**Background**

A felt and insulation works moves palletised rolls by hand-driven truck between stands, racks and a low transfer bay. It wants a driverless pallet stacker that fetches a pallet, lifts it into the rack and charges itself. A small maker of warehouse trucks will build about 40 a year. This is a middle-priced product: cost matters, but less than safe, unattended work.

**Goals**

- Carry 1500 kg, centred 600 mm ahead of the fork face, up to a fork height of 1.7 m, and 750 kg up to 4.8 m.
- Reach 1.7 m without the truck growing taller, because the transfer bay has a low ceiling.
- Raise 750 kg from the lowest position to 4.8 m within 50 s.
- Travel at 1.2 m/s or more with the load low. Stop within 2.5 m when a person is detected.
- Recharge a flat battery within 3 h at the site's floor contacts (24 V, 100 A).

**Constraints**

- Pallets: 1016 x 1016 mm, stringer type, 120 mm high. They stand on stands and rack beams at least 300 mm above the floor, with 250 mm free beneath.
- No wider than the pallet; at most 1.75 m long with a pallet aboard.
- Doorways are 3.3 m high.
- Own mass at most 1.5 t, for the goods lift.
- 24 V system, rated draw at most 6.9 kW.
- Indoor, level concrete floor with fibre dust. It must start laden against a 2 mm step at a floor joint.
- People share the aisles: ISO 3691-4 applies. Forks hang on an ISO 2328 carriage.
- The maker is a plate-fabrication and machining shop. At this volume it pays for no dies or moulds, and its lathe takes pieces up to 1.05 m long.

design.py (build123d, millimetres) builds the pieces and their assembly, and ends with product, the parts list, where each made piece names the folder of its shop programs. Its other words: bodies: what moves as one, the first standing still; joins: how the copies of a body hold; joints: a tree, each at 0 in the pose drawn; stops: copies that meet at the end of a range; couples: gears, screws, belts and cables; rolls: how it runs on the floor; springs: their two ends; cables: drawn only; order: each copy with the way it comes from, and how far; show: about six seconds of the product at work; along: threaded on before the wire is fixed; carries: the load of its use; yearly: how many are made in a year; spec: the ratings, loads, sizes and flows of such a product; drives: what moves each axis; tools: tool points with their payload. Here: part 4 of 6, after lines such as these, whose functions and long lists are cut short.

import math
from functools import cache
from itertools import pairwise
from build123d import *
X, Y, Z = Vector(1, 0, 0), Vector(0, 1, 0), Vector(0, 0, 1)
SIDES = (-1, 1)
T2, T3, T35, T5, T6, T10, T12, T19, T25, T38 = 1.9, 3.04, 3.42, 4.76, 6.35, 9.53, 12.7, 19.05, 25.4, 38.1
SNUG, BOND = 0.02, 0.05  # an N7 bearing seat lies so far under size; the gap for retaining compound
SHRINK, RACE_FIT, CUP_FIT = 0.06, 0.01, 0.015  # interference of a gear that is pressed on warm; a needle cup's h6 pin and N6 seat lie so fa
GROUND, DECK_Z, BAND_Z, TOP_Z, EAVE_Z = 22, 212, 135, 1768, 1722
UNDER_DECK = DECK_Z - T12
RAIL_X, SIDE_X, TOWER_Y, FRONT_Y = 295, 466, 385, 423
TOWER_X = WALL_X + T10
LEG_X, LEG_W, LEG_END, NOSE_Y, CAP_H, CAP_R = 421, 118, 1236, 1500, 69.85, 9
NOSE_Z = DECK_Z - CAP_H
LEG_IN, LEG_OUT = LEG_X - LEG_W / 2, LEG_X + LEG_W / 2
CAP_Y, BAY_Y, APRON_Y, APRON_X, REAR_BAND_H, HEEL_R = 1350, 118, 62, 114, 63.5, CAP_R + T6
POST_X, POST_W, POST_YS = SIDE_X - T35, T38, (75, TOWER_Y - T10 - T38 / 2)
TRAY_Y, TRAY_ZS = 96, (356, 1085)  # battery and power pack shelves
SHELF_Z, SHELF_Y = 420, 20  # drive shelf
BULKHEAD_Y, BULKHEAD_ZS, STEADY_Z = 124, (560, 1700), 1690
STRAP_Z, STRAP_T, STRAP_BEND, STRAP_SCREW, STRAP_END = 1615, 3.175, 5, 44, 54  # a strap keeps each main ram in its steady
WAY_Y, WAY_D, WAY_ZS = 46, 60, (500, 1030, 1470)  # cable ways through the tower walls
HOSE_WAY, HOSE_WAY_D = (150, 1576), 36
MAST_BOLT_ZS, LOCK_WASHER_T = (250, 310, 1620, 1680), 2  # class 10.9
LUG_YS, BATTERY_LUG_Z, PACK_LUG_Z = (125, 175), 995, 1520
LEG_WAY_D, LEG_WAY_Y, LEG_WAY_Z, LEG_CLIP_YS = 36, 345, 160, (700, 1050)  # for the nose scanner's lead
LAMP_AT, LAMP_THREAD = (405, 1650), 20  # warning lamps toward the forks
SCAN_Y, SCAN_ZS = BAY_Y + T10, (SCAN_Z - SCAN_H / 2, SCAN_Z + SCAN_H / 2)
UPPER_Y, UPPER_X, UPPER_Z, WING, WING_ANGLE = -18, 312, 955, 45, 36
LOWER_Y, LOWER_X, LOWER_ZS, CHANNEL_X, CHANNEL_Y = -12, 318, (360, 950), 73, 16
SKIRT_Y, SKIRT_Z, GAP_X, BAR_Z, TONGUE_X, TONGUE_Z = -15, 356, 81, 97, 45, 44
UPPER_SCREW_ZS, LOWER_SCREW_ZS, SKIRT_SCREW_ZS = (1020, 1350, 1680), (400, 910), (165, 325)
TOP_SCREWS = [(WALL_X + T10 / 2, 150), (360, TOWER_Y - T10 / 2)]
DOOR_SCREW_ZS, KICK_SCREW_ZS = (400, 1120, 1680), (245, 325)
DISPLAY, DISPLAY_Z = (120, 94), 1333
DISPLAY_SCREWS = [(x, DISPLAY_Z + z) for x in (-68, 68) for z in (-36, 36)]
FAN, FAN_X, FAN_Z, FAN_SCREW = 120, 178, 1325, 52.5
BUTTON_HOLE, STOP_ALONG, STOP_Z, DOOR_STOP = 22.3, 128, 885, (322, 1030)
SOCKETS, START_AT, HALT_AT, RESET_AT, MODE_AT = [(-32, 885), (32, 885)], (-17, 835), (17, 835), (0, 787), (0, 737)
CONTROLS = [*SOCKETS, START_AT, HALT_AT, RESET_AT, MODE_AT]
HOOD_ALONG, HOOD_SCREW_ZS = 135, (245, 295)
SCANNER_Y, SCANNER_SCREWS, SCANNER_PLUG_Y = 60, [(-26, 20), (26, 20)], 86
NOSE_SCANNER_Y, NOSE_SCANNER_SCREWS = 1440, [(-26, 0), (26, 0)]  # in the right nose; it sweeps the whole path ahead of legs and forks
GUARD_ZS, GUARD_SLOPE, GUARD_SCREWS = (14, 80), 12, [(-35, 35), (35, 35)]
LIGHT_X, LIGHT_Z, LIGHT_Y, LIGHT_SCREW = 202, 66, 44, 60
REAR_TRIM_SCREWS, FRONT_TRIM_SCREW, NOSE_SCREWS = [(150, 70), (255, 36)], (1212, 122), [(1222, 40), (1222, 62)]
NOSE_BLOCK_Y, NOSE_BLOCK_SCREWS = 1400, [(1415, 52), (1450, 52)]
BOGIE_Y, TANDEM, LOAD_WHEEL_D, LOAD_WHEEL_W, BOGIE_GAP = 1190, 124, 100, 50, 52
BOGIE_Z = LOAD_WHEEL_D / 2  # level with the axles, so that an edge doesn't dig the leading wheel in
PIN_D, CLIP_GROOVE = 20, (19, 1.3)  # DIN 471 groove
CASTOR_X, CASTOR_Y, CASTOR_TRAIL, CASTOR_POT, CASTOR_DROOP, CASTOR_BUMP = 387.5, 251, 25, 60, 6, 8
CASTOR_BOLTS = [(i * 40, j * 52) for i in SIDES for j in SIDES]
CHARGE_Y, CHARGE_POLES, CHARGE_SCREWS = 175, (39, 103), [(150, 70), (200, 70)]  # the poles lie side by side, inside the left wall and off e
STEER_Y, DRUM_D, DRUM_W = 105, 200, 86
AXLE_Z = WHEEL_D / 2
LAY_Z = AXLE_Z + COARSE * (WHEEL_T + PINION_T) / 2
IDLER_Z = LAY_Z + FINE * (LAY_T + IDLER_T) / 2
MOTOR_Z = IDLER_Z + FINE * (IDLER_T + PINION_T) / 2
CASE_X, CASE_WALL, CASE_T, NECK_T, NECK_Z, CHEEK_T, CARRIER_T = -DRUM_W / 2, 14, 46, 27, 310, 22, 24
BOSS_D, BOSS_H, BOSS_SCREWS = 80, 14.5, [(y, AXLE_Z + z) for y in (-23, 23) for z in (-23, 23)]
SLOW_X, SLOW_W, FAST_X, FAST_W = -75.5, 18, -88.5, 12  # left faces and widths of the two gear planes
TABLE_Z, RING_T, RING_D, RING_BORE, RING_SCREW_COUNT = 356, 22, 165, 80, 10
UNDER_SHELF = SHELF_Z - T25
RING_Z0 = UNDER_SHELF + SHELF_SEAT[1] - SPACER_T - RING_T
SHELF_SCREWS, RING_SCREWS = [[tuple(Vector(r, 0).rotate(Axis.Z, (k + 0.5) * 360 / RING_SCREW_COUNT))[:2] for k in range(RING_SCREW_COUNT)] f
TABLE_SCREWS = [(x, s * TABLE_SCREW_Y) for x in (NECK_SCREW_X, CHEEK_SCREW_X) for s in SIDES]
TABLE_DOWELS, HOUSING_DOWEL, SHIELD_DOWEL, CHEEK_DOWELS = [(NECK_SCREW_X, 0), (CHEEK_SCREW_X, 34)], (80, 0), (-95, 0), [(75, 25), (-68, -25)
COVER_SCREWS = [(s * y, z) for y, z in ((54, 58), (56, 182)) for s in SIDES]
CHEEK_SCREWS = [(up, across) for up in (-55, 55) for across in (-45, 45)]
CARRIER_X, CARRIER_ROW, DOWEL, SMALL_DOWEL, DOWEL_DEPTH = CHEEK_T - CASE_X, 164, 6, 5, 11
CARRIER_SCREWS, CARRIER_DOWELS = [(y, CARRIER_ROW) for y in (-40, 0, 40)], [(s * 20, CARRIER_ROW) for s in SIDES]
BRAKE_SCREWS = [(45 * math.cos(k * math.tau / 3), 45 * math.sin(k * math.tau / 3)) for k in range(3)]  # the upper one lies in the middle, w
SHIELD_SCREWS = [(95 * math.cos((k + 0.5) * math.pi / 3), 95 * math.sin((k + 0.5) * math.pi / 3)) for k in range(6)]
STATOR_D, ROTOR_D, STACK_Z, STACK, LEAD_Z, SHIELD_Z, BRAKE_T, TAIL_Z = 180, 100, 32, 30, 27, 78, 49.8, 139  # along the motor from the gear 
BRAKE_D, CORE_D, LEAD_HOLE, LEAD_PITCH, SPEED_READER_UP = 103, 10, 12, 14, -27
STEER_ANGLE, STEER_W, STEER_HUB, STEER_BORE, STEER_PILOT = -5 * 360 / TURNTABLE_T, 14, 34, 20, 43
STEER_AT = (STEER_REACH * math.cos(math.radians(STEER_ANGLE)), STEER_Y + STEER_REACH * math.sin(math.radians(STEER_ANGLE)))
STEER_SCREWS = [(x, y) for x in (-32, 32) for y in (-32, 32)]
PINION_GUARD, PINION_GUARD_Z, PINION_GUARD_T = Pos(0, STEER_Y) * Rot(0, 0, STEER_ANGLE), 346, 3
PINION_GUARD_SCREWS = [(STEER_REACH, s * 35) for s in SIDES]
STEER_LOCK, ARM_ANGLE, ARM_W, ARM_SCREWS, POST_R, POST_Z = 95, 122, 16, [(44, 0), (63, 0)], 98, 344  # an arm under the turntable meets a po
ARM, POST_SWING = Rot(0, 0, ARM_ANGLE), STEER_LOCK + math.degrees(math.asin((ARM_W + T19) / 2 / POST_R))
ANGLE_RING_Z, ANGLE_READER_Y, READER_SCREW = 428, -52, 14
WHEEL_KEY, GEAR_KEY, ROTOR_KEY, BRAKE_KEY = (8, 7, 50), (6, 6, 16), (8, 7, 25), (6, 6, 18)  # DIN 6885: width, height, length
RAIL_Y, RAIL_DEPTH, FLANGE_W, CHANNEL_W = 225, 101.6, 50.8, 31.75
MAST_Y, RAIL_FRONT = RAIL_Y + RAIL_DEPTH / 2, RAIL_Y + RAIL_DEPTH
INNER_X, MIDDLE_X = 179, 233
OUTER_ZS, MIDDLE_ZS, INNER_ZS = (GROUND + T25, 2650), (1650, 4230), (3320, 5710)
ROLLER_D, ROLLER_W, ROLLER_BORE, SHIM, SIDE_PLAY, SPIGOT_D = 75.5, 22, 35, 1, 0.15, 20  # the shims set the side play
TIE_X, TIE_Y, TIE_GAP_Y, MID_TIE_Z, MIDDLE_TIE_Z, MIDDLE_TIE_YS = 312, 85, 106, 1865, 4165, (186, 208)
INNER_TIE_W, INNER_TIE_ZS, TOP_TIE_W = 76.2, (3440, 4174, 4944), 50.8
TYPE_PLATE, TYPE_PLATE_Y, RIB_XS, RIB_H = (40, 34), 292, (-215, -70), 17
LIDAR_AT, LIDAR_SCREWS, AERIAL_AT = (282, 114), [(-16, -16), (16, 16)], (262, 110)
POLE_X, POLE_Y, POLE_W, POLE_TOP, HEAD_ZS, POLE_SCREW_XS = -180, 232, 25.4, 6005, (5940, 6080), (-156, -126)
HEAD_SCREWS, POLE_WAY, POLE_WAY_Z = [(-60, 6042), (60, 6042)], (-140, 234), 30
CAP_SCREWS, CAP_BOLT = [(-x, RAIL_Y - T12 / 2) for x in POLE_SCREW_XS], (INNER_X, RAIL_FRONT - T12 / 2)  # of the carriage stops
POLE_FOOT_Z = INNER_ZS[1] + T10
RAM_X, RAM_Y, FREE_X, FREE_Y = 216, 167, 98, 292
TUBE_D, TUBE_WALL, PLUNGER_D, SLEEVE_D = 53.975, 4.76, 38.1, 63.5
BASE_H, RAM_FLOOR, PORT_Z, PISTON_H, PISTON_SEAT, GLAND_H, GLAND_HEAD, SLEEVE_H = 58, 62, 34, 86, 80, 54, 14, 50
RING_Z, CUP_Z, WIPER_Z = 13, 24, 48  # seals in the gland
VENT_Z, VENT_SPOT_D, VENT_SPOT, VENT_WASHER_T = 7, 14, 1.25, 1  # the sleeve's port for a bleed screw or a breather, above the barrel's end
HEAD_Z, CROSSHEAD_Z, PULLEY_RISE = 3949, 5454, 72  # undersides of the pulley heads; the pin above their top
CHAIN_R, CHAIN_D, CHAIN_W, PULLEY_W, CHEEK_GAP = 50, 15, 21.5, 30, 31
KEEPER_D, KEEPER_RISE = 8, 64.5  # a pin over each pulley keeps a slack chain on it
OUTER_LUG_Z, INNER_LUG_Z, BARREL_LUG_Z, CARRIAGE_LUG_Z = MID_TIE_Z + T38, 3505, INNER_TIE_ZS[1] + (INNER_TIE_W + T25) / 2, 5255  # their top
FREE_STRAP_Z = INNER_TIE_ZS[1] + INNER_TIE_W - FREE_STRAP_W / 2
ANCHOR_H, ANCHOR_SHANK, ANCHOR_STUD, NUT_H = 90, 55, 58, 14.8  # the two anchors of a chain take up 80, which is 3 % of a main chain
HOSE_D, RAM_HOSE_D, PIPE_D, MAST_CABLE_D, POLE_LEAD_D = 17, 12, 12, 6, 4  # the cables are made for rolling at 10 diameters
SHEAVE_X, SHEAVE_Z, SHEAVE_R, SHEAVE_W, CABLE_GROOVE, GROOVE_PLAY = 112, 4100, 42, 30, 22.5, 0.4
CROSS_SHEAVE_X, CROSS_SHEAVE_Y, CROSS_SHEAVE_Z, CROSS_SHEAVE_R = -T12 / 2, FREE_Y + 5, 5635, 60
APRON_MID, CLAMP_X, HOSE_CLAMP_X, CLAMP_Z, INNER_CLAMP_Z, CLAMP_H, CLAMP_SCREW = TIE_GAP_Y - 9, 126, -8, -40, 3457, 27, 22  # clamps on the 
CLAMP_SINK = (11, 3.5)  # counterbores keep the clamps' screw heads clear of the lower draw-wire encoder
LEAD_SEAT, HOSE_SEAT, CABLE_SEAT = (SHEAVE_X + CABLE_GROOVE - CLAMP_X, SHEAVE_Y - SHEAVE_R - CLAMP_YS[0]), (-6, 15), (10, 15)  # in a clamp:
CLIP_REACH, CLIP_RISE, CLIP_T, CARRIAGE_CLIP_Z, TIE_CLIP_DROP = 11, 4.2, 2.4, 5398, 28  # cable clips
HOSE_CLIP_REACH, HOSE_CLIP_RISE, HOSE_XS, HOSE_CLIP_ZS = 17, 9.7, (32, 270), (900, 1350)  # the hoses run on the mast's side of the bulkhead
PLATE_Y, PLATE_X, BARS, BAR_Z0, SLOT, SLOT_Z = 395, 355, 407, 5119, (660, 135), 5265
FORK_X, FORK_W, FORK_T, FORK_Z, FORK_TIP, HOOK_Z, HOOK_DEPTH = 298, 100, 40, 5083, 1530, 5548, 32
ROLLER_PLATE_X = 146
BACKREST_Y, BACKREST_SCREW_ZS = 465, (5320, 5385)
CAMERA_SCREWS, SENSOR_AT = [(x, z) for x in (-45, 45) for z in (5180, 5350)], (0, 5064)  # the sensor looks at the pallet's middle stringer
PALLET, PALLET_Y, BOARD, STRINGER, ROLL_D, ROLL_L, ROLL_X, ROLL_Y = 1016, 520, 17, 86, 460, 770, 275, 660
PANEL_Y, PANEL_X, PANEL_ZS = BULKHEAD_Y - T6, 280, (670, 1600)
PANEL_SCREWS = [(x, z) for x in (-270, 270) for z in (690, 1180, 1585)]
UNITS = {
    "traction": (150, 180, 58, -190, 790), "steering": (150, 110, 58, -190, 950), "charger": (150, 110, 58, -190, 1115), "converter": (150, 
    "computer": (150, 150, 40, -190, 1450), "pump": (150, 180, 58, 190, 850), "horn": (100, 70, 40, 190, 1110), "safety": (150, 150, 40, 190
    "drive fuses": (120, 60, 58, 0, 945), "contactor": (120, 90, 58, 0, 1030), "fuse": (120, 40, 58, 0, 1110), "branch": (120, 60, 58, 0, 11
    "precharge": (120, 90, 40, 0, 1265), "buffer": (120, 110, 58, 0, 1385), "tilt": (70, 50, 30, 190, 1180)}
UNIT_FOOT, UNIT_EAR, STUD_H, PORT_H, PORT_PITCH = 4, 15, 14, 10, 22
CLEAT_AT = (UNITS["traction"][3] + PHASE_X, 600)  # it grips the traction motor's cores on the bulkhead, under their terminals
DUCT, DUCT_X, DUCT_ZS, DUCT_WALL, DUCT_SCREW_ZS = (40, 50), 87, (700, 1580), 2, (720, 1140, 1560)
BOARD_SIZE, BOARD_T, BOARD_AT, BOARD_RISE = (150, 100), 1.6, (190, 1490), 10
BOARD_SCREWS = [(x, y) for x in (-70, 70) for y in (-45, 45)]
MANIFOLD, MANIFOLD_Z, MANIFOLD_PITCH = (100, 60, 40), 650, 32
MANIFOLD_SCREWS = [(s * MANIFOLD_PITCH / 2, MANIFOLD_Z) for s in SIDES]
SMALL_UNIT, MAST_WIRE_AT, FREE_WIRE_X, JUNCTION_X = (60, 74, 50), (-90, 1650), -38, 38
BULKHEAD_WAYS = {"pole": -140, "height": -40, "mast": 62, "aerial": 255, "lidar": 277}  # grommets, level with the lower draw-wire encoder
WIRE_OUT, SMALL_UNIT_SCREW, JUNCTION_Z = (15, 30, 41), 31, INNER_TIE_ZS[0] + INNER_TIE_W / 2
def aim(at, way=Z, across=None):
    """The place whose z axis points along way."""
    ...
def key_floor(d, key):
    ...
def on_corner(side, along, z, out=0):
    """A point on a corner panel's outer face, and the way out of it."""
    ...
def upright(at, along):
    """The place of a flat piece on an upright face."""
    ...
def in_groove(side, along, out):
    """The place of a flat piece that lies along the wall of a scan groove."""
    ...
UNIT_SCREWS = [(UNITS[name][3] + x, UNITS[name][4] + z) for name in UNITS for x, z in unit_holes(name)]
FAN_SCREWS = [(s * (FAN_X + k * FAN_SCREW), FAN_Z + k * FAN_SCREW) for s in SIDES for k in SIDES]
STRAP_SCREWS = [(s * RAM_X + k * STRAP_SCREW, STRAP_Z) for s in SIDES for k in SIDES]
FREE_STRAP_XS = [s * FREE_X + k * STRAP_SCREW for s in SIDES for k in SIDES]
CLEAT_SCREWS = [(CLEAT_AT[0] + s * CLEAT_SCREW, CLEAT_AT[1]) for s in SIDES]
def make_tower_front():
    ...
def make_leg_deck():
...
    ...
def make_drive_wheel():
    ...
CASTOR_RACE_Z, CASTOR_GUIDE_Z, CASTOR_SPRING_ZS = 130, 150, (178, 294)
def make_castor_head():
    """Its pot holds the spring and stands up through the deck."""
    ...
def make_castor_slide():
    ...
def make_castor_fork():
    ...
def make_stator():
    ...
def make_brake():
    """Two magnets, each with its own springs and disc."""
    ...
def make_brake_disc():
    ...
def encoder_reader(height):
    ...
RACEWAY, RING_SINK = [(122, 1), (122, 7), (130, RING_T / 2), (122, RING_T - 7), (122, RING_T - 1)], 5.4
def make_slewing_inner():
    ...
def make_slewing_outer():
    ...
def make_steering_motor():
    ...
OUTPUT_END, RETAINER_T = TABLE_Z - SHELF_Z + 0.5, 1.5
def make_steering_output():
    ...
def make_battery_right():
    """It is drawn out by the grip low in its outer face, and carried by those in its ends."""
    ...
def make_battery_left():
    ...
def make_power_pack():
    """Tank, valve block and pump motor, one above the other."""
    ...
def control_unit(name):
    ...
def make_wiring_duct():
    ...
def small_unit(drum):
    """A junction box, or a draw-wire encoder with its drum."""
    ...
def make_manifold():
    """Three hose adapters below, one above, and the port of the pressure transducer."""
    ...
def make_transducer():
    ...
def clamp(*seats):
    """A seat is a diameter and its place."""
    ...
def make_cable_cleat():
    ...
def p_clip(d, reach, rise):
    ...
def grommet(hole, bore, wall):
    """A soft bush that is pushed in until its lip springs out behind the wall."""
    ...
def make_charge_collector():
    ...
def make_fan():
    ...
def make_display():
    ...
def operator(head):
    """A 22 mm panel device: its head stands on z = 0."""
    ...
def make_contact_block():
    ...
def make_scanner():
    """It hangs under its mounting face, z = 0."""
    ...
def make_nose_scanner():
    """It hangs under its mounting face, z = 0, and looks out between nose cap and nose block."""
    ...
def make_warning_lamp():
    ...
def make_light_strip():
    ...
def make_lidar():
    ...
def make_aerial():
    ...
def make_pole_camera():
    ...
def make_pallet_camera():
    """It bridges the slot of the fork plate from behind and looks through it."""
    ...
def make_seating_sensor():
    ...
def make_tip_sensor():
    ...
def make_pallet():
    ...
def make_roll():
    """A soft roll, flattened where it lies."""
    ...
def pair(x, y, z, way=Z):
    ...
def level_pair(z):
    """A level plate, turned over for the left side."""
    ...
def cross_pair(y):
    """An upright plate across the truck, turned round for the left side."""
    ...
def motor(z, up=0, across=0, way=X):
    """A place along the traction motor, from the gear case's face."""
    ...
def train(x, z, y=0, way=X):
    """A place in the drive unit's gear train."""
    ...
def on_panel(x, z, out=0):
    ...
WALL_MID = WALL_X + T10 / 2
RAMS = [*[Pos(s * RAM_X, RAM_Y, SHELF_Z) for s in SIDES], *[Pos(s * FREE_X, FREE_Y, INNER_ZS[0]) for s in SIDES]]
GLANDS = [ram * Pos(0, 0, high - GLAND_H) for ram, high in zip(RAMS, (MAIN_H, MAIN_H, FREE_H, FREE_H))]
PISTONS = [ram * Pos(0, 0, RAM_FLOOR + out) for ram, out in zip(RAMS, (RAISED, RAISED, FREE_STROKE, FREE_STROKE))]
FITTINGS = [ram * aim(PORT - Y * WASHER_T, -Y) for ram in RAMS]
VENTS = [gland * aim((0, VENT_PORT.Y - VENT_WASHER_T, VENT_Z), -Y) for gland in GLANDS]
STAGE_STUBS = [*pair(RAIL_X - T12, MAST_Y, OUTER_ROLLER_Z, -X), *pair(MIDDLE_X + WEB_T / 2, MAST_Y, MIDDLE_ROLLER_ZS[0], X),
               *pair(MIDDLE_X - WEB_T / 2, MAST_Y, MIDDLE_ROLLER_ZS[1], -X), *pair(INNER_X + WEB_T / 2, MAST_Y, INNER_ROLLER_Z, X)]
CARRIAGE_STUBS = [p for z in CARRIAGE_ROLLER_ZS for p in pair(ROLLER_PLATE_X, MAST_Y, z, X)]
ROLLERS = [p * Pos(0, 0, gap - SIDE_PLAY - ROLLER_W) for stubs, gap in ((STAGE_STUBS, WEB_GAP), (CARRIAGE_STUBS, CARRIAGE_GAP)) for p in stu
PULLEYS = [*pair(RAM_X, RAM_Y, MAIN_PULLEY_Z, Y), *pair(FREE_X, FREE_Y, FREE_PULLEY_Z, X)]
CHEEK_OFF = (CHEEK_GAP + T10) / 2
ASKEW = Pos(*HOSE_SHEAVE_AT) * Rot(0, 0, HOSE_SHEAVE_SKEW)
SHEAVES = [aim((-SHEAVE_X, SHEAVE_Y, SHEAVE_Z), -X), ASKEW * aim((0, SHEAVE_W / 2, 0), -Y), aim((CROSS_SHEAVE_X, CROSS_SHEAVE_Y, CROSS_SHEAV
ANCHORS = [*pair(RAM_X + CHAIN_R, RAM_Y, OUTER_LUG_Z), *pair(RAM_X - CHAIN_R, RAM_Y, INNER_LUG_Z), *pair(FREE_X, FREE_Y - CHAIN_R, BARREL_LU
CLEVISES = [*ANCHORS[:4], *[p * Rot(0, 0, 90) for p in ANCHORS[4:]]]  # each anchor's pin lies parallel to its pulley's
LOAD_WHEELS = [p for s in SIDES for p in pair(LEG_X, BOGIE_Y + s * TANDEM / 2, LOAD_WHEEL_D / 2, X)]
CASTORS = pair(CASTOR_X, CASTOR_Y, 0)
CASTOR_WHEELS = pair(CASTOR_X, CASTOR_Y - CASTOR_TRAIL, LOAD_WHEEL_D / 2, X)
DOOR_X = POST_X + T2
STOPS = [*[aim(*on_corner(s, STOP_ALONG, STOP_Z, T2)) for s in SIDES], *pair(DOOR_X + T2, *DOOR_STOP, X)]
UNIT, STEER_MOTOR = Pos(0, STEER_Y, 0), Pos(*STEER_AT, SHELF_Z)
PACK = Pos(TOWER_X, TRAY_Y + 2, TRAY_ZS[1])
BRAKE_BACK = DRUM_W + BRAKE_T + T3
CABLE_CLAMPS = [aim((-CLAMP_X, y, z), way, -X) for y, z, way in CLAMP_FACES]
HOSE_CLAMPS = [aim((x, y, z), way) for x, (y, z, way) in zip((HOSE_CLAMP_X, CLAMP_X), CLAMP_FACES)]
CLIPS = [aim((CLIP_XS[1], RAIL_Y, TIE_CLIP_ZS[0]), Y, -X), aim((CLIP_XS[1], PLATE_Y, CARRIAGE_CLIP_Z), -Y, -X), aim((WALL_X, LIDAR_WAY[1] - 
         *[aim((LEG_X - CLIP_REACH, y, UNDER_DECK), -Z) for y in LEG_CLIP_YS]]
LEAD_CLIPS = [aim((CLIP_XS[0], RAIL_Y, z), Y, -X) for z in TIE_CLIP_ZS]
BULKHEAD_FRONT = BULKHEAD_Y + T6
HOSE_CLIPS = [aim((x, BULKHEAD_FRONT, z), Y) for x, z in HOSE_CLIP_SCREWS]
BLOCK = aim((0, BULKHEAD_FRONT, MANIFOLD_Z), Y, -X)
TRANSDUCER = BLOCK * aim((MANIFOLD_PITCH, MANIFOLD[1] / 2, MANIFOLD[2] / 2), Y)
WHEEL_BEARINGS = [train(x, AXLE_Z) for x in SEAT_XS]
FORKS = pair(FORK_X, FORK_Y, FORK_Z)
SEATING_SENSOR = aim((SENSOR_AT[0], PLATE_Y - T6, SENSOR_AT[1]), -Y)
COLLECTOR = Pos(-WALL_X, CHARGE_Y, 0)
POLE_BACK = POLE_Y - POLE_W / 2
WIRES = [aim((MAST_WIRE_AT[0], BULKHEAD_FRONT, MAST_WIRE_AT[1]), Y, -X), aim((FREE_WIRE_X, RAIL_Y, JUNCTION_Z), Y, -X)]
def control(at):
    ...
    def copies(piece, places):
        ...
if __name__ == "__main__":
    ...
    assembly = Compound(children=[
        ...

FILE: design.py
        *copies(make_steering_post(), [UNIT * ARM * Rot(0, 0, s * POST_SWING) * Pos(POST_R, 0, POST_Z) for s in SIDES]),  # Steering post
        *copies(make_ram_steady(), level_pair(STEADY_Z)),  # Ram steady
        *copies(make_ram_strap(), pair(RAM_X, BULKHEAD_FRONT, STRAP_Z)),  # Ram strap
        *copies(cap_screw(6, 10), [aim((x, BULKHEAD_FRONT + STRAP_T, z), Y) for x, z in STRAP_SCREWS]),  # Strap screw
        *copies(make_rear_apron(), cross_pair(APRON_Y + T6 / 2)),  # Rear apron
        *copies(make_leg_deck(), level_pair(DECK_Z - T12 / 2)),  # Leg deck
        *copies(make_heel_plate(), cross_pair(BAY_Y + T10 / 2)),  # Heel plate
        *copies(make_leg_bulkhead(), cross_pair(TOWER_Y - T10 / 2)),  # Leg bulkhead
        *copies(make_leg_inner_plate(), pair(LEG_IN + T10 / 2, 0, 0)),  # Leg inner plate
        *copies(make_leg_outer_plate(), pair(LEG_OUT - T10 / 2, 0, 0)),  # Leg outer plate
        *copies(make_scan_ledge(), [p for s, z in zip(SIDES, SCAN_ZS) for p in level_pair(z + s * T5 / 2)]),  # Scan ledge
        *copies(make_scan_wall(), [in_groove(s, 0, -T3 / 2) for s in SIDES]),  # Scan wall
        *copies(make_rear_band(), level_pair(UNDER_DECK - REAR_BAND_H / 2)),  # Rear band
        *copies(make_leg_band(), pair(LEG_OUT + T3 / 2, 0, 0)),  # Leg band
        *copies(make_nose_cap(), pair(LEG_X, CAP_Y, NOSE_Z)),  # Nose cap
        *copies(make_tower_front(), cross_pair(TOWER_Y - T10 / 2)),  # Tower front
        *copies(make_pillar(), pair(LEG_OUT - 8 - T25 / 2, TOWER_Y + T38 / 2, DECK_Z)),  # Pillar
        *copies(make_tower_shelf(), [p for z in TRAY_ZS for p in level_pair(z - T6 / 2)]),  # Tower shelf
        *copies(make_door_post(), [p for y in POST_YS for p in pair(POST_X - T6 / 2, y, DECK_Z)]),  # Door post

        make_corner_panel_left(),  # Corner panel left-1
        make_corner_panel_right(),  # Corner panel right-1

        make_upper_panel(),  # Upper panel-1
        make_lower_panel(),  # Lower panel-1
        make_skirt(),  # Skirt-1
        Pos(0, 0, TOP_Z) * make_top_cover(),  # Top cover-1
        *copies(make_door(), pair(POST_X + T2 / 2, 0, 0)),  # Door
        *copies(make_kick_plate(), pair(POST_X + T10 / 2, 0, 0)),  # Kick plate
        *copies(button_screw(5, 10), [*[p for z in UPPER_SCREW_ZS for p in pair(WALL_MID, UPPER_Y, z, -Y)], *[p for z in LOWER_SCREW_ZS for p in pair(WALL_MID, LOWER_Y, z, -Y)]]),  # Red panel screw
        *copies(button_screw(5, 12), [p for z in SKIRT_SCREW_ZS for p in pair(WALL_MID, SKIRT_Y - T3, z, -Y)]),  # Skirt screw
        *copies(button_screw(5, 10), [p for at in TOP_SCREWS for p in pair(*at, TOP_Z)]),  # Top cover screw
        *copies(button_screw(6, 8), [p for y in POST_YS for z in DOOR_SCREW_ZS for p in pair(DOOR_X, y, z, X)]),  # Door screw
        *copies(button_screw(6, 16), [p for y in POST_YS for z in KICK_SCREW_ZS for p in pair(POST_X + T10, y, z, X)]),  # Kick plate screw
        *copies(make_stop_plate(), [*[upright(on_corner(s, STOP_ALONG, STOP_Z, T2 / 2)[0], on_corner(s, 1, 0)[0] - on_corner(s, 0, 0)[0]) for s in SIDES], *[upright((s * (DOOR_X + T2 / 2), *DOOR_STOP), Y) for s in SIDES]]),  # Stop plate
        Pos(0, CHANNEL_Y - T2 / 2, 0) * make_control_plate(),  # Control plate-1
        *copies(operator("mushroom"), STOPS),  # Stop button
        *copies(operator("socket"), map(control, SOCKETS)),  # Service socket
        control(START_AT) * operator("button"),  # Start button-1
        *copies(operator("button"), map(control, (HALT_AT, RESET_AT))),  # Red button
        control(MODE_AT) * operator("knob"),  # Mode switch-1
        *copies(make_contact_block(), [*[p * Pos(0, 0, -T2 - t) for p, t in zip(STOPS, (T35, T35, T2, T2))], *[control(at) * Pos(0, 0, -2 * T2) for at in CONTROLS]]),  # Contact block
        aim((0, UPPER_Y + T2, DISPLAY_Z), -Y) * make_display(),  # Display-1
        *copies(button_screw(3, 8), [aim((x, UPPER_Y, z), -Y) for x, z in DISPLAY_SCREWS]),  # Display screw
        *copies(make_fan(), pair(FAN_X, UPPER_Y + T2, FAN_Z, Y)),  # Fan
        *copies(button_screw(4, 12), [aim((x, UPPER_Y, z), -Y) for x, z in FAN_SCREWS]),  # Fan screw
        make_scanner_hood_left(),  # Scanner hood left-1
        make_scanner_hood_right(),  # Scanner hood right-1
        *copies(make_hood_screw(), [aim(on_corner(s, HOOD_ALONG, z, -T35)[0], -on_corner(s, 0, 0)[1]) for z in HOOD_SCREW_ZS for s in SIDES]),  # Hood screw
        *copies(make_scanner(), pair(LEG_X, SCANNER_Y, UNDER_DECK)),  # Safety scanner
        *copies(cap_screw(5, 20), [p for x, y in SCANNER_SCREWS for p in pair(LEG_X + x, SCANNER_Y + y, DECK_Z)]),  # Scanner screw
        Pos(LEG_X, NOSE_SCANNER_Y, UNDER_DECK) * make_nose_scanner(),  # Nose scanner-1
        *copies(button_screw(5, 20), [Pos(LEG_X + x, NOSE_SCANNER_Y + y, DECK_Z) for x, y in NOSE_SCANNER_SCREWS]),  # Nose scanner screw
        *copies(make_warning_lamp(), pair(LAMP_AT[0], TOWER_Y, LAMP_AT[1], Y)),  # Warning lamp
        *copies(make_scanner_liner(), cross_pair(BAY_Y - T2 / 2)),  # Scanner liner
        *copies(make_corner_guard(), pair(LEG_X, 0, 0)),  # Corner guard
        *copies(cap_screw(8, 25), [p for x, z in GUARD_SCREWS for p in pair(LEG_X + x, BAY_Y + T10, z, Y)]),  # Guard screw
        *copies(make_apron_liner(), cross_pair(APRON_Y - T2 / 2)),  # Apron liner
        make_light_bezel_left(),  # Light bezel left-1
        make_light_bezel_right(),  # Light bezel right-1
        *copies(make_light_strip(), pair(LIGHT_X, LIGHT_Y + 10, LIGHT_Z, -Y)),  # Light strip
        *copies(button_screw(4, 25), [p for s in SIDES for p in pair(LIGHT_X + s * LIGHT_SCREW, LIGHT_Y, LIGHT_Z, -Y)]),  # Light screw
        *copies(make_rear_trim(), pair(LEG_OUT + T2 / 2, 0, 0)),  # Rear trim
        *copies(make_groove_trim(), [in_groove(s, 2, T2 / 2) for s in SIDES]),  # Groove trim
        *copies(make_front_trim(), pair(LEG_OUT + T2 / 2, 0, 0)),  # Front trim
        *copies(button_screw(5, 10), [p for at in (*REAR_TRIM_SCREWS, FRONT_TRIM_SCREW) for p in pair(LEG_OUT + T2, *at, X)]),  # Trim screw
        *copies(make_nose_block(), pair(LEG_X, 0, 0)),  # Nose block
        *copies(make_nose_cheek(), [p for s in SIDES for p in pair(LEG_X + s * (NOSE_HALF + T6 / 2), 0, 0)]),  # Nose cheek
        *copies(button_screw(6, 16), [p for s in SIDES for at in NOSE_BLOCK_SCREWS for p in pair(LEG_X + s * (NOSE_HALF + T6), *at, X * s)]),  # Nose block screw
        *copies(button_screw(6, 16), [p for at in NOSE_SCREWS for p in pair(LEG_IN, *at, -X)]),  # Nose screw
        *copies(button_screw(6, 20), [p for at in NOSE_SCREWS for p in pair(LEG_OUT + T2, *at, X)]),  # Outer nose screw

        *copies(make_bogie_link(), [p for s in SIDES for p in pair(LEG_X + s * (BOGIE_GAP + T10) / 2, BOGIE_Y, BOGIE_Z)]),  # Bogie link
        *copies(make_bogie_bush(), [p for s in SIDES for p in pair(LEG_X + s * (BOGIE_GAP / 2 + T10), BOGIE_Y, BOGIE_Z, X * -s)]),  # Bogie bush
        *copies(make_bogie_pin(), pair(LEG_IN, BOGIE_Y, BOGIE_Z, X)),  # Bogie pin
        *copies(button_screw(8, 16), pair(LEG_OUT + T2, BOGIE_Y, BOGIE_Z, X)),  # Bogie pin screw
        *copies(make_load_axle(), [p * Pos(0, 0, -BOGIE_GAP / 2 - T10) for p in LOAD_WHEELS]),  # Load axle
        *copies(make_circlip(), [p * Pos(0, 0, AXLE_GRIP - BOGIE_GAP / 2 - T10) for p in LOAD_WHEELS]),  # Axle circlip
        *copies(make_load_wheel(), LOAD_WHEELS),  # Load wheel
        *copies(plain_ring(PIN_D, 28, BOGIE_GAP), [p * Pos(0, 0, -BOGIE_GAP / 2) for p in LOAD_WHEELS]),  # Load wheel sleeve
        *copies(make_castor_head(), CASTORS),  # Castor head
        *copies(plain_ring(32, 48, CASTOR_SPRING_ZS[1] - CASTOR_SPRING_ZS[0]), [p * Pos(0, 0, CASTOR_SPRING_ZS[0]) for p in CASTORS]),  # Castor spring
        *copies(make_castor_slide(), CASTORS),  # Castor slide
        *copies(make_castor_fork(), CASTORS),  # Castor fork
        *copies(make_load_wheel(), CASTOR_WHEELS),  # Castor wheel
        *copies(cap_screw(10, 20), [p for x, y in CASTOR_BOLTS for p in pair(CASTOR_X + x, CASTOR_Y + y, UNDER_DECK - 10, -Z)]),  # Castor screw
        COLLECTOR * make_charge_collector(),  # Charge collector-1
        *copies(button_screw(6, 20), [aim((-TOWER_X, *at), -X) for at in CHARGE_SCREWS]),  # Collector screw

        motor(0) * make_motor_housing(),  # Motor housing-1
        motor(0) * make_motor_shield(),  # Motor shield-1
        *copies(sunk_screw(4, 16), [motor(DRUM_W, *p) for p in SHIELD_SCREWS]),  # Shield screw
        motor(SHIELD_Z - 8, *SHIELD_DOWEL) * dowel(SMALL_DOWEL, 16),  # Shield dowel-1
        *copies(dowel(DOWEL, 16), [motor(-8, *HOUSING_DOWEL), *[UNIT * Pos(*p, TABLE_Z - 8) for p in TABLE_DOWELS]]),  # Case dowel
        motor(STACK_Z) * make_stator(),  # Traction stator-1
        motor(STACK_Z) * plain_ring(ROTOR_D, 120, STACK),  # Traction rotor-1
        motor(STACK_Z) * make_rotor_hub(),  # Rotor hub-1
        motor(0) * make_motor_shaft(),  # Motor shaft-1
        motor(ROTOR_KEY_Z, key_floor(25, ROTOR_KEY)) * parallel_key(ROTOR_KEY),  # Rotor key-1
        *copies(race(20, 27), [motor(MOTOR_WALL - BEARING_W), motor(SHIELD_IN)]),  # Motor bearing inner
        *copies(sealed_race(27.1, MOTOR_BEARING_D), [motor(MOTOR_WALL - BEARING_W), motor(SHIELD_IN)]),  # Motor bearing outer
        motor(0.5 - PILOT_H) * plain_ring(20, 30, 5),  # Shaft seal-1
        *copies(plain_ring(CORE_D, LEAD_HOLE + 0.6, 9), [motor(z, up, across, -Z) for up, across, z in LEAD_MOUTHS]),  # Lead seal
        motor(BRAKE_KEY_Z, key_floor(BRAKE_BORE, BRAKE_KEY)) * parallel_key(BRAKE_KEY),  # Brake key-1
        motor(DRUM_W) * make_brake(),  # Brake-1
        motor(DRUM_W) * make_brake_disc(),  # Brake disc-1
        motor(DRUM_W + BRAKE_T) * make_encoder_plate(),  # Encoder plate-1
        *copies(cap_screw(5, 65), [motor(BRAKE_BACK, *p) for p in BRAKE_SCREWS]),  # Brake screw
        motor(TAIL_Z) * plain_ring(12, 32, 8),  # Speed ring-1
        motor(BRAKE_BACK, SPEED_READER_UP) * Rot(0, 0, 180) * encoder_reader(9),  # Speed reader-1
        *copies(button_screw(3, 12), [motor(BRAKE_BACK + 9, SPEED_READER_UP, s * READER_SCREW) for s in SIDES]),  # Speed reader screw
        UNIT * Pos(CASE_X, 0, 0) * make_gear_case(),  # Gear case-1
        UNIT * Pos(CASE_X - CASE_T - T5 / 2, 0, 0) * make_gear_cover(),  # Gear cover-1
        *copies(button_screw(6, 16), [train(CASE_X - CASE_T - T5, z, y, -X) for y, z in COVER_SCREWS]),  # Gear cover screw
        *copies(button_screw(6, 60), [train(CASE_X - CASE_T - T5, z, y, -X) for y, z in MOTOR_HOLES]),  # Motor screw
        UNIT * Pos(-CASE_X, 0, 0) * make_fork_cheek(),  # Fork cheek-1
        *copies(cap_screw(6, 35), [motor(DRUM_W + CHEEK_T, *p) for p in CHEEK_SCREWS]),  # Cheek screw
        UNIT * Pos(CARRIER_X, 0, 0) * make_bearing_carrier(),  # Bearing carrier-1
        *copies(dowel(DOWEL, 24), [*[train(CARRIER_X - 16, z, y) for y, z in CARRIER_DOWELS], *[motor(DRUM_W - 8, *p) for p in CHEEK_DOWELS]]),  # Carrier dowel
        *copies(cap_screw(8, 45), [train(CARRIER_X + CARRIER_T, z, y) for y, z in CARRIER_SCREWS]),  # Carrier screw
        train(FAST_X, MOTOR_Z) * make_motor_pinion(),  # Motor pinion-1
        train(FAST_X, LAY_Z) * make_lay_gear(),  # Lay gear-1
        train(FAST_X, LAY_Z) * make_lay_pinion(),  # Lay pinion-1
        train(FAST_X, IDLER_Z) * make_idler_gear(),  # Idler gear-1
        train(CASE_X - CASE_WALL, IDLER_Z, way=-X) * make_idler_spacer(),  # Idler spacer-1
        train(SLOW_X, AXLE_Z) * make_wheel_gear(),  # Wheel gear-1
        *copies(plain_ring(GEAR_PIN_D + SNUG, 18, 12), [train(FAST_X + 1, LAY_Z), train(SLOW_X + 5, LAY_Z), train(FAST_X, IDLER_Z)]),  # Gear needle cup
        *copies(dowel(GEAR_PIN_D, GEAR_PIN_L, -RACE_FIT), [train(CASE_X - GEAR_PIN_FLOOR, z, way=-X) for z in (LAY_Z, IDLER_Z)]),  # Gear pin
        train(0, AXLE_Z) * make_wheel_shaft(),  # Wheel shaft-1
        train(0, AXLE_Z) * make_drive_wheel(),  # Drive wheel-1
        *copies(make_wheel_spacer(), [train(x, AXLE_Z) for x in (SLOW_X + SLOW_W, HUB_XS[1])]),  # Wheel spacer
        train(WHEEL_KEY_Z, AXLE_Z + key_floor(30, WHEEL_KEY)) * parallel_key(WHEEL_KEY),  # Wheel key-1
        train(GEAR_KEY_Z, AXLE_Z + key_floor(GEAR_BORE, GEAR_KEY)) * parallel_key(GEAR_KEY),  # Gear key-1
        *copies(make_wheel_bearing_inner(), WHEEL_BEARINGS),  # Wheel bearing inner
        *copies(make_wheel_bearing_outer(), WHEEL_BEARINGS),  # Wheel bearing outer
        train(CASE_X + BOSS_H, AXLE_Z) * make_bearing_retainer(),  # Bearing retainer-1
        *copies(button_screw(5, 12), [train(CASE_X + BOSS_H + T3, z, y) for y, z in BOSS_SCREWS]),  # Retainer screw
        train(SHAFT_END, AXLE_Z) * plain_ring(8.4, 32, END_WASHER_T),  # Wheel washer-1
        train(SHAFT_END + END_WASHER_T, AXLE_Z) * button_screw(8, 20),  # Wheel screw-1
        UNIT * Pos(0, 0, TABLE_Z) * make_turntable(),  # Turntable-1
        *copies(sunk_screw(8, 30), [UNIT * Pos(*p, TABLE_Z + TABLE_FLOOR) for p in TABLE_SCREWS]),  # Turntable screw
        UNIT * ARM * Pos(0, 0, TABLE_Z - T10) * make_steering_arm(),  # Steering arm-1
        *copies(sunk_screw(8, 20), [UNIT * ARM * aim((*p, TABLE_Z - T10), -Z) for p in ARM_SCREWS]),  # Steering arm screw
        UNIT * Pos(0, 0, TABLE_Z) * make_cable_sleeve(),  # Cable sleeve-1
        UNIT * Pos(0, 0, RING_Z0) * make_slewing_inner(),  # Slewing ring inner-1
        UNIT * Pos(0, 0, RING_Z0) * make_slewing_outer(),  # Slewing ring outer-1
        *copies(cap_screw(5, 25), [UNIT * Pos(*p, RING_Z0 + RING_T - RING_SINK) for p in RING_SCREWS]),  # Ring screw
        UNIT * Pos(0, 0, RING_Z0 + RING_T) * make_ring_spacer(),  # Ring spacer-1
        *copies(sunk_screw(5, 35), [UNIT * Pos(*p, SHELF_Z) for p in SHELF_SCREWS]),  # Shelf screw
        UNIT * Pos(0, 0, ANGLE_RING_Z) * plain_ring(60, 81, 12),  # Angle ring-1
        UNIT * Pos(0, ANGLE_READER_Y, SHELF_Z) * Rot(0, 0, -90) * encoder_reader(19),  # Angle reader-1
        *copies(cap_screw(3, 25), [UNIT * Pos(s * READER_SCREW, ANGLE_READER_Y, SHELF_Z + 19) for s in SIDES]),  # Angle reader screw
        STEER_MOTOR * make_steering_motor(),  # Steering motor-1
        STEER_MOTOR * Rot(0, 0, STEER_ANGLE) * make_steering_output(),  # Steering output-1
        Pos(*STEER_AT, TABLE_Z) * Rot(0, 0, STEER_ANGLE) * make_steering_pinion(),  # Steering pinion-1
        aim((*STEER_AT, TABLE_Z), -Z) * plain_ring(6.4, 25, RETAINER_T),  # Pinion washer-1
        aim((*STEER_AT, TABLE_Z - RETAINER_T), -Z) * button_screw(6, 16),  # Pinion screw-1
        PINION_GUARD * make_pinion_guard(),  # Pinion guard-1
        *copies(cap_screw(4, 12), [PINION_GUARD * aim((*p, UNDER_SHELF - PINION_GUARD_T), -Z) for p in PINION_GUARD_SCREWS]),  # Pinion guard screw
        *copies(cap_screw(6, 20), [STEER_MOTOR * Pos(*p, 8) for p in STEER_SCREWS]),  # Steering motor screw

        *copies(make_outer_rail(), [Pos(s * RAIL_X, MAST_Y, OUTER_ZS[0]) * Rot(0, 0, 90 * s) for s in SIDES]),  # Outer rail
        Pos(0, 0, OUTER_ZS[1] - T38 / 2) * make_outer_top_tie(),  # Outer top tie-1
        Pos(0, 0, MID_TIE_Z + T38 / 2) * make_outer_mid_tie(),  # Outer mid tie-1
        Pos(0, APRON_MID + 1, OUTER_LUG_Z) * make_tie_rib(),  # Tie rib-1
        Pos(-TIE_X - T2 / 2, TYPE_PLATE_Y, MID_TIE_Z + T38 / 2) * make_type_plate(),  # Type plate-1
        *copies(make_tie_gusset(), pair(RAIL_X + T10 / 2, 0, MID_TIE_Z)),  # Tie gusset
        *copies(make_tie_apron(), [Pos(0, APRON_MID, z) for z in (MID_TIE_Z, OUTER_ZS[1] - T38)]),  # Tie apron
        *copies(clamp((HOSE_D, HOSE_SEAT), (MAST_CABLE_D, CABLE_SEAT)), HOSE_CLAMPS),  # Hose clamp
        *copies(clamp((POLE_LEAD_D, LEAD_SEAT)), CABLE_CLAMPS),  # Cable clamp
        *copies(button_screw(6, 35), [p * Pos(s * CLAMP_SCREW, 0, CLAMP_H - CLAMP_SINK[1]) for clamps in zip(CABLE_CLAMPS, HOSE_CLAMPS) for p in clamps for s in SIDES]),  # Hose clamp screw
        *copies(p_clip(MAST_CABLE_D, CLIP_REACH, CLIP_RISE), CLIPS),  # Cable clip
        *copies(p_clip(POLE_LEAD_D, CLIP_REACH, CLIP_RISE), LEAD_CLIPS),  # Lead clip
        *copies(p_clip(HOSE_D, HOSE_CLIP_REACH, HOSE_CLIP_RISE), HOSE_CLIPS),  # Hose clip
        *copies(button_screw(4, 8), [p * Pos(0, 0, CLIP_T) for p in CLIPS + HOSE_CLIPS]),  # Clip screw
        *copies(button_screw(4, 8), [p * Pos(0, 0, CLIP_T) for p in LEAD_CLIPS]),  # Lead clip screw
        *copies(make_mast_shim(), [p for zs in (MAST_BOLT_ZS[:2], MAST_BOLT_ZS[2:]) for p in pair(RAIL_X + T2 / 2, MAST_Y, sum(zs) / 2)]),  # Mast shim
        *copies(plain_ring(13, 19.5, LOCK_WASHER_T), [p for z in MAST_BOLT_ZS for p in pair(TOWER_X, MAST_Y, z, X)]),  # Mast washer
        *copies(make_mast_bolt(), [p for z in MAST_BOLT_ZS for p in pair(TOWER_X + LOCK_WASHER_T, MAST_Y, z, X)]),  # Mast bolt
        Pos(*LIDAR_AT, OUTER_ZS[1] - T38) * make_lidar(),  # Navigation lidar-1
        *copies(cap_screw(5, 45), [Pos(LIDAR_AT[0] + x, LIDAR_AT[1] + y, OUTER_ZS[1]) for x, y in LIDAR_SCREWS]),  # Lidar screw
        Pos(*AERIAL_AT, MID_TIE_Z + T38) * make_aerial(),  # Aerial-1
        *copies(make_middle_rail(), pair(MIDDLE_X, MAST_Y, MIDDLE_ZS[0])),  # Middle rail
        Pos(0, 0, MIDDLE_TIE_Z + T38 / 2) * make_middle_top_tie(),  # Middle top tie-1
        aim((-MIDDLE_X - FLANGE_W / 2, RAIL_FRONT + T12 / 2, MIDDLE_ZS[0] + 63.5 / 2), X) * make_middle_foot_tie(),  # Middle foot tie-1
        *copies(make_head_block(), level_pair(HEAD_Z + T19 / 2)),  # Head block
        *copies(make_pulley_cheek(), [*[p for s in SIDES for p in pair(RAM_X, RAM_Y + s * CHEEK_OFF, HEAD_Z + T19)], *[p * Rot(0, 0, 90) for s in SIDES for p in pair(FREE_X + s * CHEEK_OFF, FREE_Y, CROSSHEAD_Z + T19)]]),  # Pulley cheek
        Pos(T12 / 2 - SHEAVE_X, 0, 0) * make_sheave_hanger(),  # Sheave hanger-1
        ASKEW * Pos(0, (SHEAVE_W + T12) / 2, 0) * make_hose_hanger(),  # Hose hanger-1
        *copies(make_inner_rail(), pair(INNER_X, MAST_Y, INNER_ZS[0])),  # Inner rail
        Pos(0, 0, INNER_ZS[0] - T25 / 2) * make_inner_foot_plate(),  # Inner foot plate-1
        Pos(0, RAIL_Y - T12 / 2, JUNCTION_Z) * make_inner_lower_tie(),  # Inner lower tie-1
        Pos(0, RAIL_Y - T12 / 2, BARREL_LUG_Z - T25 / 2) * make_anchor_tie(),  # Anchor tie-1
        aim((-INNER_SPAN / 2, RAIL_Y - T12 / 2, INNER_TIE_ZS[2] + INNER_TIE_W / 2), X) * make_inner_tie(),  # Inner tie-1
        Pos(0, RAIL_Y - T12 / 2, INNER_ZS[1]) * make_inner_top_tie(),  # Inner top tie-1
        *copies(make_inner_chain_lug(), level_pair(INNER_LUG_Z - T25 / 2)),  # Inner chain lug
        *copies(make_barrel_lug(), level_pair(BARREL_LUG_Z - T25 / 2)),  # Barrel lug
        *copies(make_free_lift_strap(), pair(FREE_X, RAIL_Y, FREE_STRAP_Z)),  # Free lift strap
        *copies(cap_screw(6, 12), [aim((x, RAIL_Y + STRAP_T, FREE_STRAP_Z), Y) for x in FREE_STRAP_XS]),  # Free lift strap screw
        *copies(make_stage_stub(), STAGE_STUBS),  # Stage stub
        *copies(make_carriage_stub(), CARRIAGE_STUBS),  # Carriage stub
        *copies(plain_ring(ROLLER_BORE + 0.1, 45, SHIM), [p * Pos(0, 0, -SHIM) for p in ROLLERS]),  # Roller shim
        *copies(plain_ring(ROLLER_BORE, 50, ROLLER_W - 1), ROLLERS),  # Mast roller inner
        *copies(make_mast_roller(), ROLLERS),  # Mast roller
        *copies(make_carriage_stop(), level_pair(INNER_ZS[1] + T10 / 2)),  # Carriage stop
        *copies(cap_screw(8, 25), pair(*CAP_BOLT, POLE_FOOT_Z)),  # Carriage stop bolt

        *copies(cap_screw(6, 25), [Pos(*p, POLE_FOOT_Z) for p in CAP_SCREWS]),  # Carriage stop screw
        Pos(0, 0, POLE_FOOT_Z + T6 / 2) * make_pole_foot(),  # Pole foot-1
        Pos(POLE_X, POLE_Y, POLE_FOOT_Z + T6) * make_pole(),  # Pole-1
        Pos(POLE_X, POLE_BACK - T5 / 2, 0) * make_pole_head(),  # Pole head-1
        *copies(cap_screw(6, 25), [Pos(x, RAIL_Y - T12 / 2, POLE_FOOT_Z + T6) for x in POLE_SCREW_XS]),  # Pole screw
        aim((POLE_X, POLE_BACK, HEAD_SCREWS[0][1]), Y) * make_pole_camera(),  # Pole camera-1
        *copies(button_screw(5, 12), [aim((POLE_X + x, POLE_BACK - T5, z), -Y) for x, z in HEAD_SCREWS]),  # Pole camera screw

        *copies(make_ram_base(), RAMS),  # Ram base
        *copies(make_main_barrel(), [p * Pos(0, 0, BASE_H) for p in RAMS[:2]]),  # Main barrel
        *copies(make_free_lift_barrel(), [p * Pos(0, 0, BASE_H) for p in RAMS[2:]]),  # Free lift barrel
        *copies(make_ram_sleeve(), [p * Pos(0, 0, GLAND_SEAT - SLEEVE_H) for p in GLANDS]),  # Ram sleeve
        *copies(make_ram_gland(), GLANDS),  # Ram gland
        *copies(make_o_ring(), [p * Pos(0, 0, RING_Z + 1.325) for p in GLANDS]),  # Gland O-ring
        *copies(u_cup(PLUNGER_D), [p * Pos(0, 0, CUP_Z + 0.4) for p in GLANDS]),  # Rod seal
        *copies(make_wiper(), [p * Pos(0, 0, WIPER_Z) for p in GLANDS]),  # Wiper
        *copies(make_ram_piston(), PISTONS[:2]),  # Ram piston
        *copies(make_free_lift_piston(), PISTONS[2:]),  # Free lift piston
        *copies(u_cup(SEAL_FLOOR), [p * Pos(0, 0, SEAL_Z + 0.4) for p in PISTONS[2:]]),  # Piston seal
        *copies(plain_ring(6.2, 10, VENT_WASHER_T), [p * Pos(0, 0, -VENT_WASHER_T) for p in VENTS]),  # Vent washer
        *copies(make_bleed_screw(), VENTS[:2]),  # Bleed screw
        *copies(make_breather(), VENTS[2:]),  # Breather
        *copies(plain_ring(12.2, 18, WASHER_T), [p * aim((0, 0, PISTON_SEAT - PISTON_GRIP), -Z) for p in PISTONS]),  # Sealing washer
        *copies(make_main_plunger(), [p * Pos(0, 0, PISTON_SEAT) for p in PISTONS[:2]]),  # Main plunger
        *copies(make_free_lift_plunger(), [p * Pos(0, 0, PISTON_SEAT) for p in PISTONS[2:]]),  # Free lift plunger
        *copies(cap_screw(12, 35), [p * aim((0, 0, PISTON_SEAT - PISTON_GRIP - WASHER_T), -Z) for p in PISTONS]),  # Piston screw
        *copies(cap_screw(12, 40), [*pair(RAM_X, RAM_Y, HEAD_Z + T19), *pair(FREE_X, FREE_Y, CROSSHEAD_Z + T19)]),  # Plunger screw
        *copies(cap_screw(10, 40), [p * aim((0, 0, -T25), -Z) for p in RAMS]),  # Ram screw
        *copies(plain_ring(14.7, 22, WASHER_T), [p * aim(PORT, -Y) for p in RAMS]),  # Port seal
        *copies(make_ram_fitting(), FITTINGS[:2]),  # Ram fitting
        FITTINGS[2] * angle_fitting(1, run=False),  # Ram elbow-1
        FITTINGS[3] * angle_fitting(-1, run=True),  # Ram tee-1
        Pos(0, 0, CROSSHEAD_Z + T19 / 2) * make_crosshead(),  # Crosshead-1
        Pos(CROSS_SHEAVE_X + T12 / 2, CROSS_SHEAVE_Y, CROSSHEAD_Z + T19) * make_sheave_post(),  # Sheave post-1
        *copies(make_chain_pulley(), PULLEYS),  # Chain pulley
        *copies(plain_ring(PIN_D + SNUG, 26, PULLEY_W), [p * Pos(0, 0, -PULLEY_W / 2) for p in PULLEYS]),  # Pulley needle cup
        *copies(make_pulley_pin(), [p * Pos(0, 0, -CHEEK_GAP / 2 - T10) for p in PULLEYS]),  # Pulley pin
        *copies(make_circlip(), [p * Pos(0, 0, PULLEY_GRIP - CHEEK_GAP / 2 - T10) for p in PULLEYS]),  # Pulley circlip
        *copies(make_chain_keeper(), [Pos(0, 0, KEEPER_RISE) * p for p in PULLEYS]),  # Chain keeper
        SHEAVES[0] * make_sheave(),  # Sheave-1
        SHEAVES[1] * make_hose_sheave(),  # Hose sheave-1
        SHEAVES[2] * make_carriage_sheave(),  # Carriage sheave-1
        *copies(make_shoulder_screw(), SHEAVES),  # Sheave screw
        *copies(make_chain_anchor(), CLEVISES),  # Chain anchor
        *copies(make_anchor_nut(), [*ANCHORS, *[p * Pos(0, 0, -NUT_H - (T38 if k < 2 else T25)) for k, p in enumerate(ANCHORS)]]),  # Anchor nut

        Pos(0, PLATE_Y + T38 / 2, 0) * make_fork_plate(),  # Fork plate-1
        Pos(0, PLATE_Y - T6 / 2, 0) * make_sensor_bracket(),  # Sensor bracket-1
        *copies(make_roller_plate(), pair(ROLLER_PLATE_X - T12 / 2, 0, 0)),  # Roller plate
        *copies(make_carriage_chain_lug(), level_pair(CARRIAGE_LUG_Z - T25 / 2)),  # Carriage chain lug
        *copies(make_fork(), FORKS),  # Fork
        *copies(make_fork_latch(), [p * Pos(*LATCH_AT) for p in FORKS]),  # Fork latch
        *copies(make_tip_sensor(), [p * aim(Vector(TIP_AT) - Y, Y) for p in FORKS]),  # Fork tip sensor
        Pos(0, BACKREST_Y + T10 / 2, 0) * make_backrest(),  # Backrest-1
        *copies(make_backrest_bracket(), pair(PLATE_X + T10 / 2, 0, 0)),  # Backrest bracket
        *copies(cap_screw(10, 25), [p for z in BACKREST_SCREW_ZS for p in pair(PLATE_X + T10, PLATE_Y + T38 / 2, z, X)]),  # Backrest screw
        aim((0, PLATE_Y, SLOT_Z), -Y) * make_pallet_camera(),  # Pallet camera-1
        *copies(cap_screw(5, 12), [aim((x, PLATE_Y - UNIT_FOOT, z), -Y) for x, z in CAMERA_SCREWS]),  # Pallet camera screw
        SEATING_SENSOR * make_seating_sensor(),  # Seating sensor-1
        Pos(0, PALLET_Y, FORK_Z) * make_pallet(),  # Pallet-1
        *copies(make_roll(), pair(ROLL_X, ROLL_Y, FORK_Z + BOARD)),  # Roll

        Pos(0, PANEL_Y + T6 / 2, 0) * make_controller_plate(),  # Controller plate-1
        *copies(cap_screw(5, 12), [on_panel(*p) for p in PANEL_SCREWS]),  # Controller plate screw
        on_panel(*UNITS["traction"][3:]) * control_unit("traction"),  # Traction controller-1
        on_panel(*UNITS["pump"][3:]) * control_unit("pump"),  # Pump controller-1
        on_panel(*UNITS["steering"][3:]) * control_unit("steering"),  # Steering controller-1
        on_panel(*UNITS["converter"][3:]) * control_unit("converter"),  # Converter-1
        on_panel(*UNITS["safety"][3:]) * control_unit("safety"),  # Safety controller-1
        on_panel(*UNITS["router"][3:]) * control_unit("router"),  # Router-1
        on_panel(*UNITS["charger"][3:]) * control_unit("charger"),  # Charge controller-1
        on_panel(*UNITS["computer"][3:]) * control_unit("computer"),  # Vehicle computer-1
        on_panel(*UNITS["contactor"][3:]) * control_unit("contactor"),  # Contactor-1
        on_panel(*UNITS["fuse"][3:]) * control_unit("fuse"),  # Main fuse-1
        on_panel(*UNITS["branch"][3:]) * control_unit("branch"),  # Branch fuses-1
        on_panel(*UNITS["drive fuses"][3:]) * control_unit("drive fuses"),  # Drive fuses-1
        on_panel(*UNITS["horn"][3:]) * control_unit("horn"),  # Horn-1
        on_panel(*UNITS["precharge"][3:]) * control_unit("precharge"),  # Precharge module-1
        on_panel(*UNITS["buffer"][3:]) * control_unit("buffer"),  # Buffer module-1
        on_panel(*UNITS["tilt"][3:]) * control_unit("tilt"),  # Tilt sensor-1
        on_panel(*CLEAT_AT, -T6) * make_cable_cleat(),  # Cable cleat-1
        *copies(cap_screw(5, 10), [on_panel(*p, UNIT_FOOT - T6) for p in CLEAT_SCREWS]),  # Cleat screw
        *copies(make_wiring_duct(), [on_panel(s * DUCT_X, DUCT_ZS[0]) for s in SIDES]),  # Wiring duct
        *copies(button_screw(5, 8), [on_panel(s * DUCT_X, z, DUCT_WALL) for z in DUCT_SCREW_ZS for s in SIDES]),  # Duct screw
        *copies(cap_screw(5, 10), [on_panel(*p, UNIT_FOOT) for p in UNIT_SCREWS]),  # Unit screw
        on_panel(*BOARD_AT, BOARD_RISE) * make_output_board(),  # Output board-1
        *copies(plain_ring(3.2, 6, BOARD_RISE), [on_panel(*BOARD_AT) * Pos(*p) for p in BOARD_SCREWS]),  # Board spacer
        *copies(cap_screw(3, 16), [on_panel(*BOARD_AT, BOARD_RISE + BOARD_T) * Pos(*p) for p in BOARD_SCREWS]),  # Board screw
        BLOCK * make_manifold(),  # Manifold-1
        TRANSDUCER * make_transducer(),  # Pressure transducer-1
        *copies(cap_screw(6, 45), [BLOCK * Pos(x, 0, MANIFOLD[2]) for x, _ in MANIFOLD_SCREWS]),  # Manifold screw
        *copies(grommet(8.5, 4, T6), pair(LIGHT_X, APRON_Y + T6, LIGHT_Z, Y)),  # Small grommet
        *copies(grommet(12, 6, T6), [Pos(*POLE_WAY, POLE_FOOT_Z + T6), *[aim((x, BULKHEAD_FRONT, MAST_WIRE_AT[1]), Y) for x in BULKHEAD_WAYS.values()]]),  # Grommet
        aim((TOWER_X, *HOSE_WAY), X) * grommet(HOSE_WAY_D, 28, T10),  # Hose grommet-1
        aim((POLE_X + POLE_W / 2, POLE_Y, POLE_FOOT_Z + T6 + POLE_WAY_Z), X) * grommet(12, 6, POLE_WALL),  # Pole grommet-1
        *copies(grommet(LEG_WAY_D, 28, T12), [Pos(LEG_X, LEG_WAY_Y, DECK_Z), aim((LEG_X, TOWER_Y, LEG_WAY_Z), Y)]),  # Leg grommet
        *copies(grommet(WAY_D, 54, T10), [p for z in WAY_ZS for p in pair(TOWER_X, WAY_Y, z, X)]),  # Wall grommet
        *copies(small_unit(True), WIRES),  # Draw-wire encoder
        aim((JUNCTION_X, RAIL_Y, JUNCTION_Z), Y) * small_unit(False),  # Junction box-1
        *copies(cap_screw(5, 10), [WIRES[0] * Pos(0, s * SMALL_UNIT_SCREW, UNIT_FOOT) for s in SIDES]),  # Encoder screw
        *copies(cap_screw(5, 12), [aim((x, RAIL_Y + UNIT_FOOT, JUNCTION_Z + s * SMALL_UNIT_SCREW), Y) for x in (FREE_WIRE_X, JUNCTION_X) for s in SIDES]),  # Mast unit screw
        Pos(-TOWER_X, TRAY_Y + 2, TRAY_ZS[0]) * make_battery_left(),  # Battery left-1
        Pos(TOWER_X, TRAY_Y + 2, TRAY_ZS[0]) * make_battery_right(),  # Battery right-1
        PACK * make_power_pack(),  # Power pack-1
        *copies(cap_screw(8, 12), [p for y in LUG_YS for p in pair(TOWER_X + 4, y, BATTERY_LUG_Z, X)]),  # Battery screw
        *copies(cap_screw(8, 12), [aim((TOWER_X + 4, y, PACK_LUG_Z), X) for y in LUG_YS]),  # Power pack screw
    ])


# The pieces
GREY, BLACK, RED, SILVER, BRIGHT = "#4a4b4a paint", "#1c1c1c paint", "#dc1a1c paint", "#c9c8c5 paint", "bright steel"
S355, DC01, AL_SHEET, AL_BAR, GEAR_STEEL, SHAFT_STEEL = "structural steel S355", "steel DC01", "aluminium 5052-H32", "aluminium 6061-T6", "case-hardening steel 16MnCr5", "alloy steel 42CrMo4"


def made(material, finish, names):
    return {name: {"folder": name.lower().replace(" ", "_"), "material": material, "finish": finish} for name in names.split(", ")}


def bought(what, names, finish=None, material=None, grams=None, threads=None, **more):
    known = {"bought": what, "finish": finish, "material": material, "grams": grams, "threads": threads, **more}
    return {name: {word: value for word, value in known.items() if value} for name in names.split(", ")}
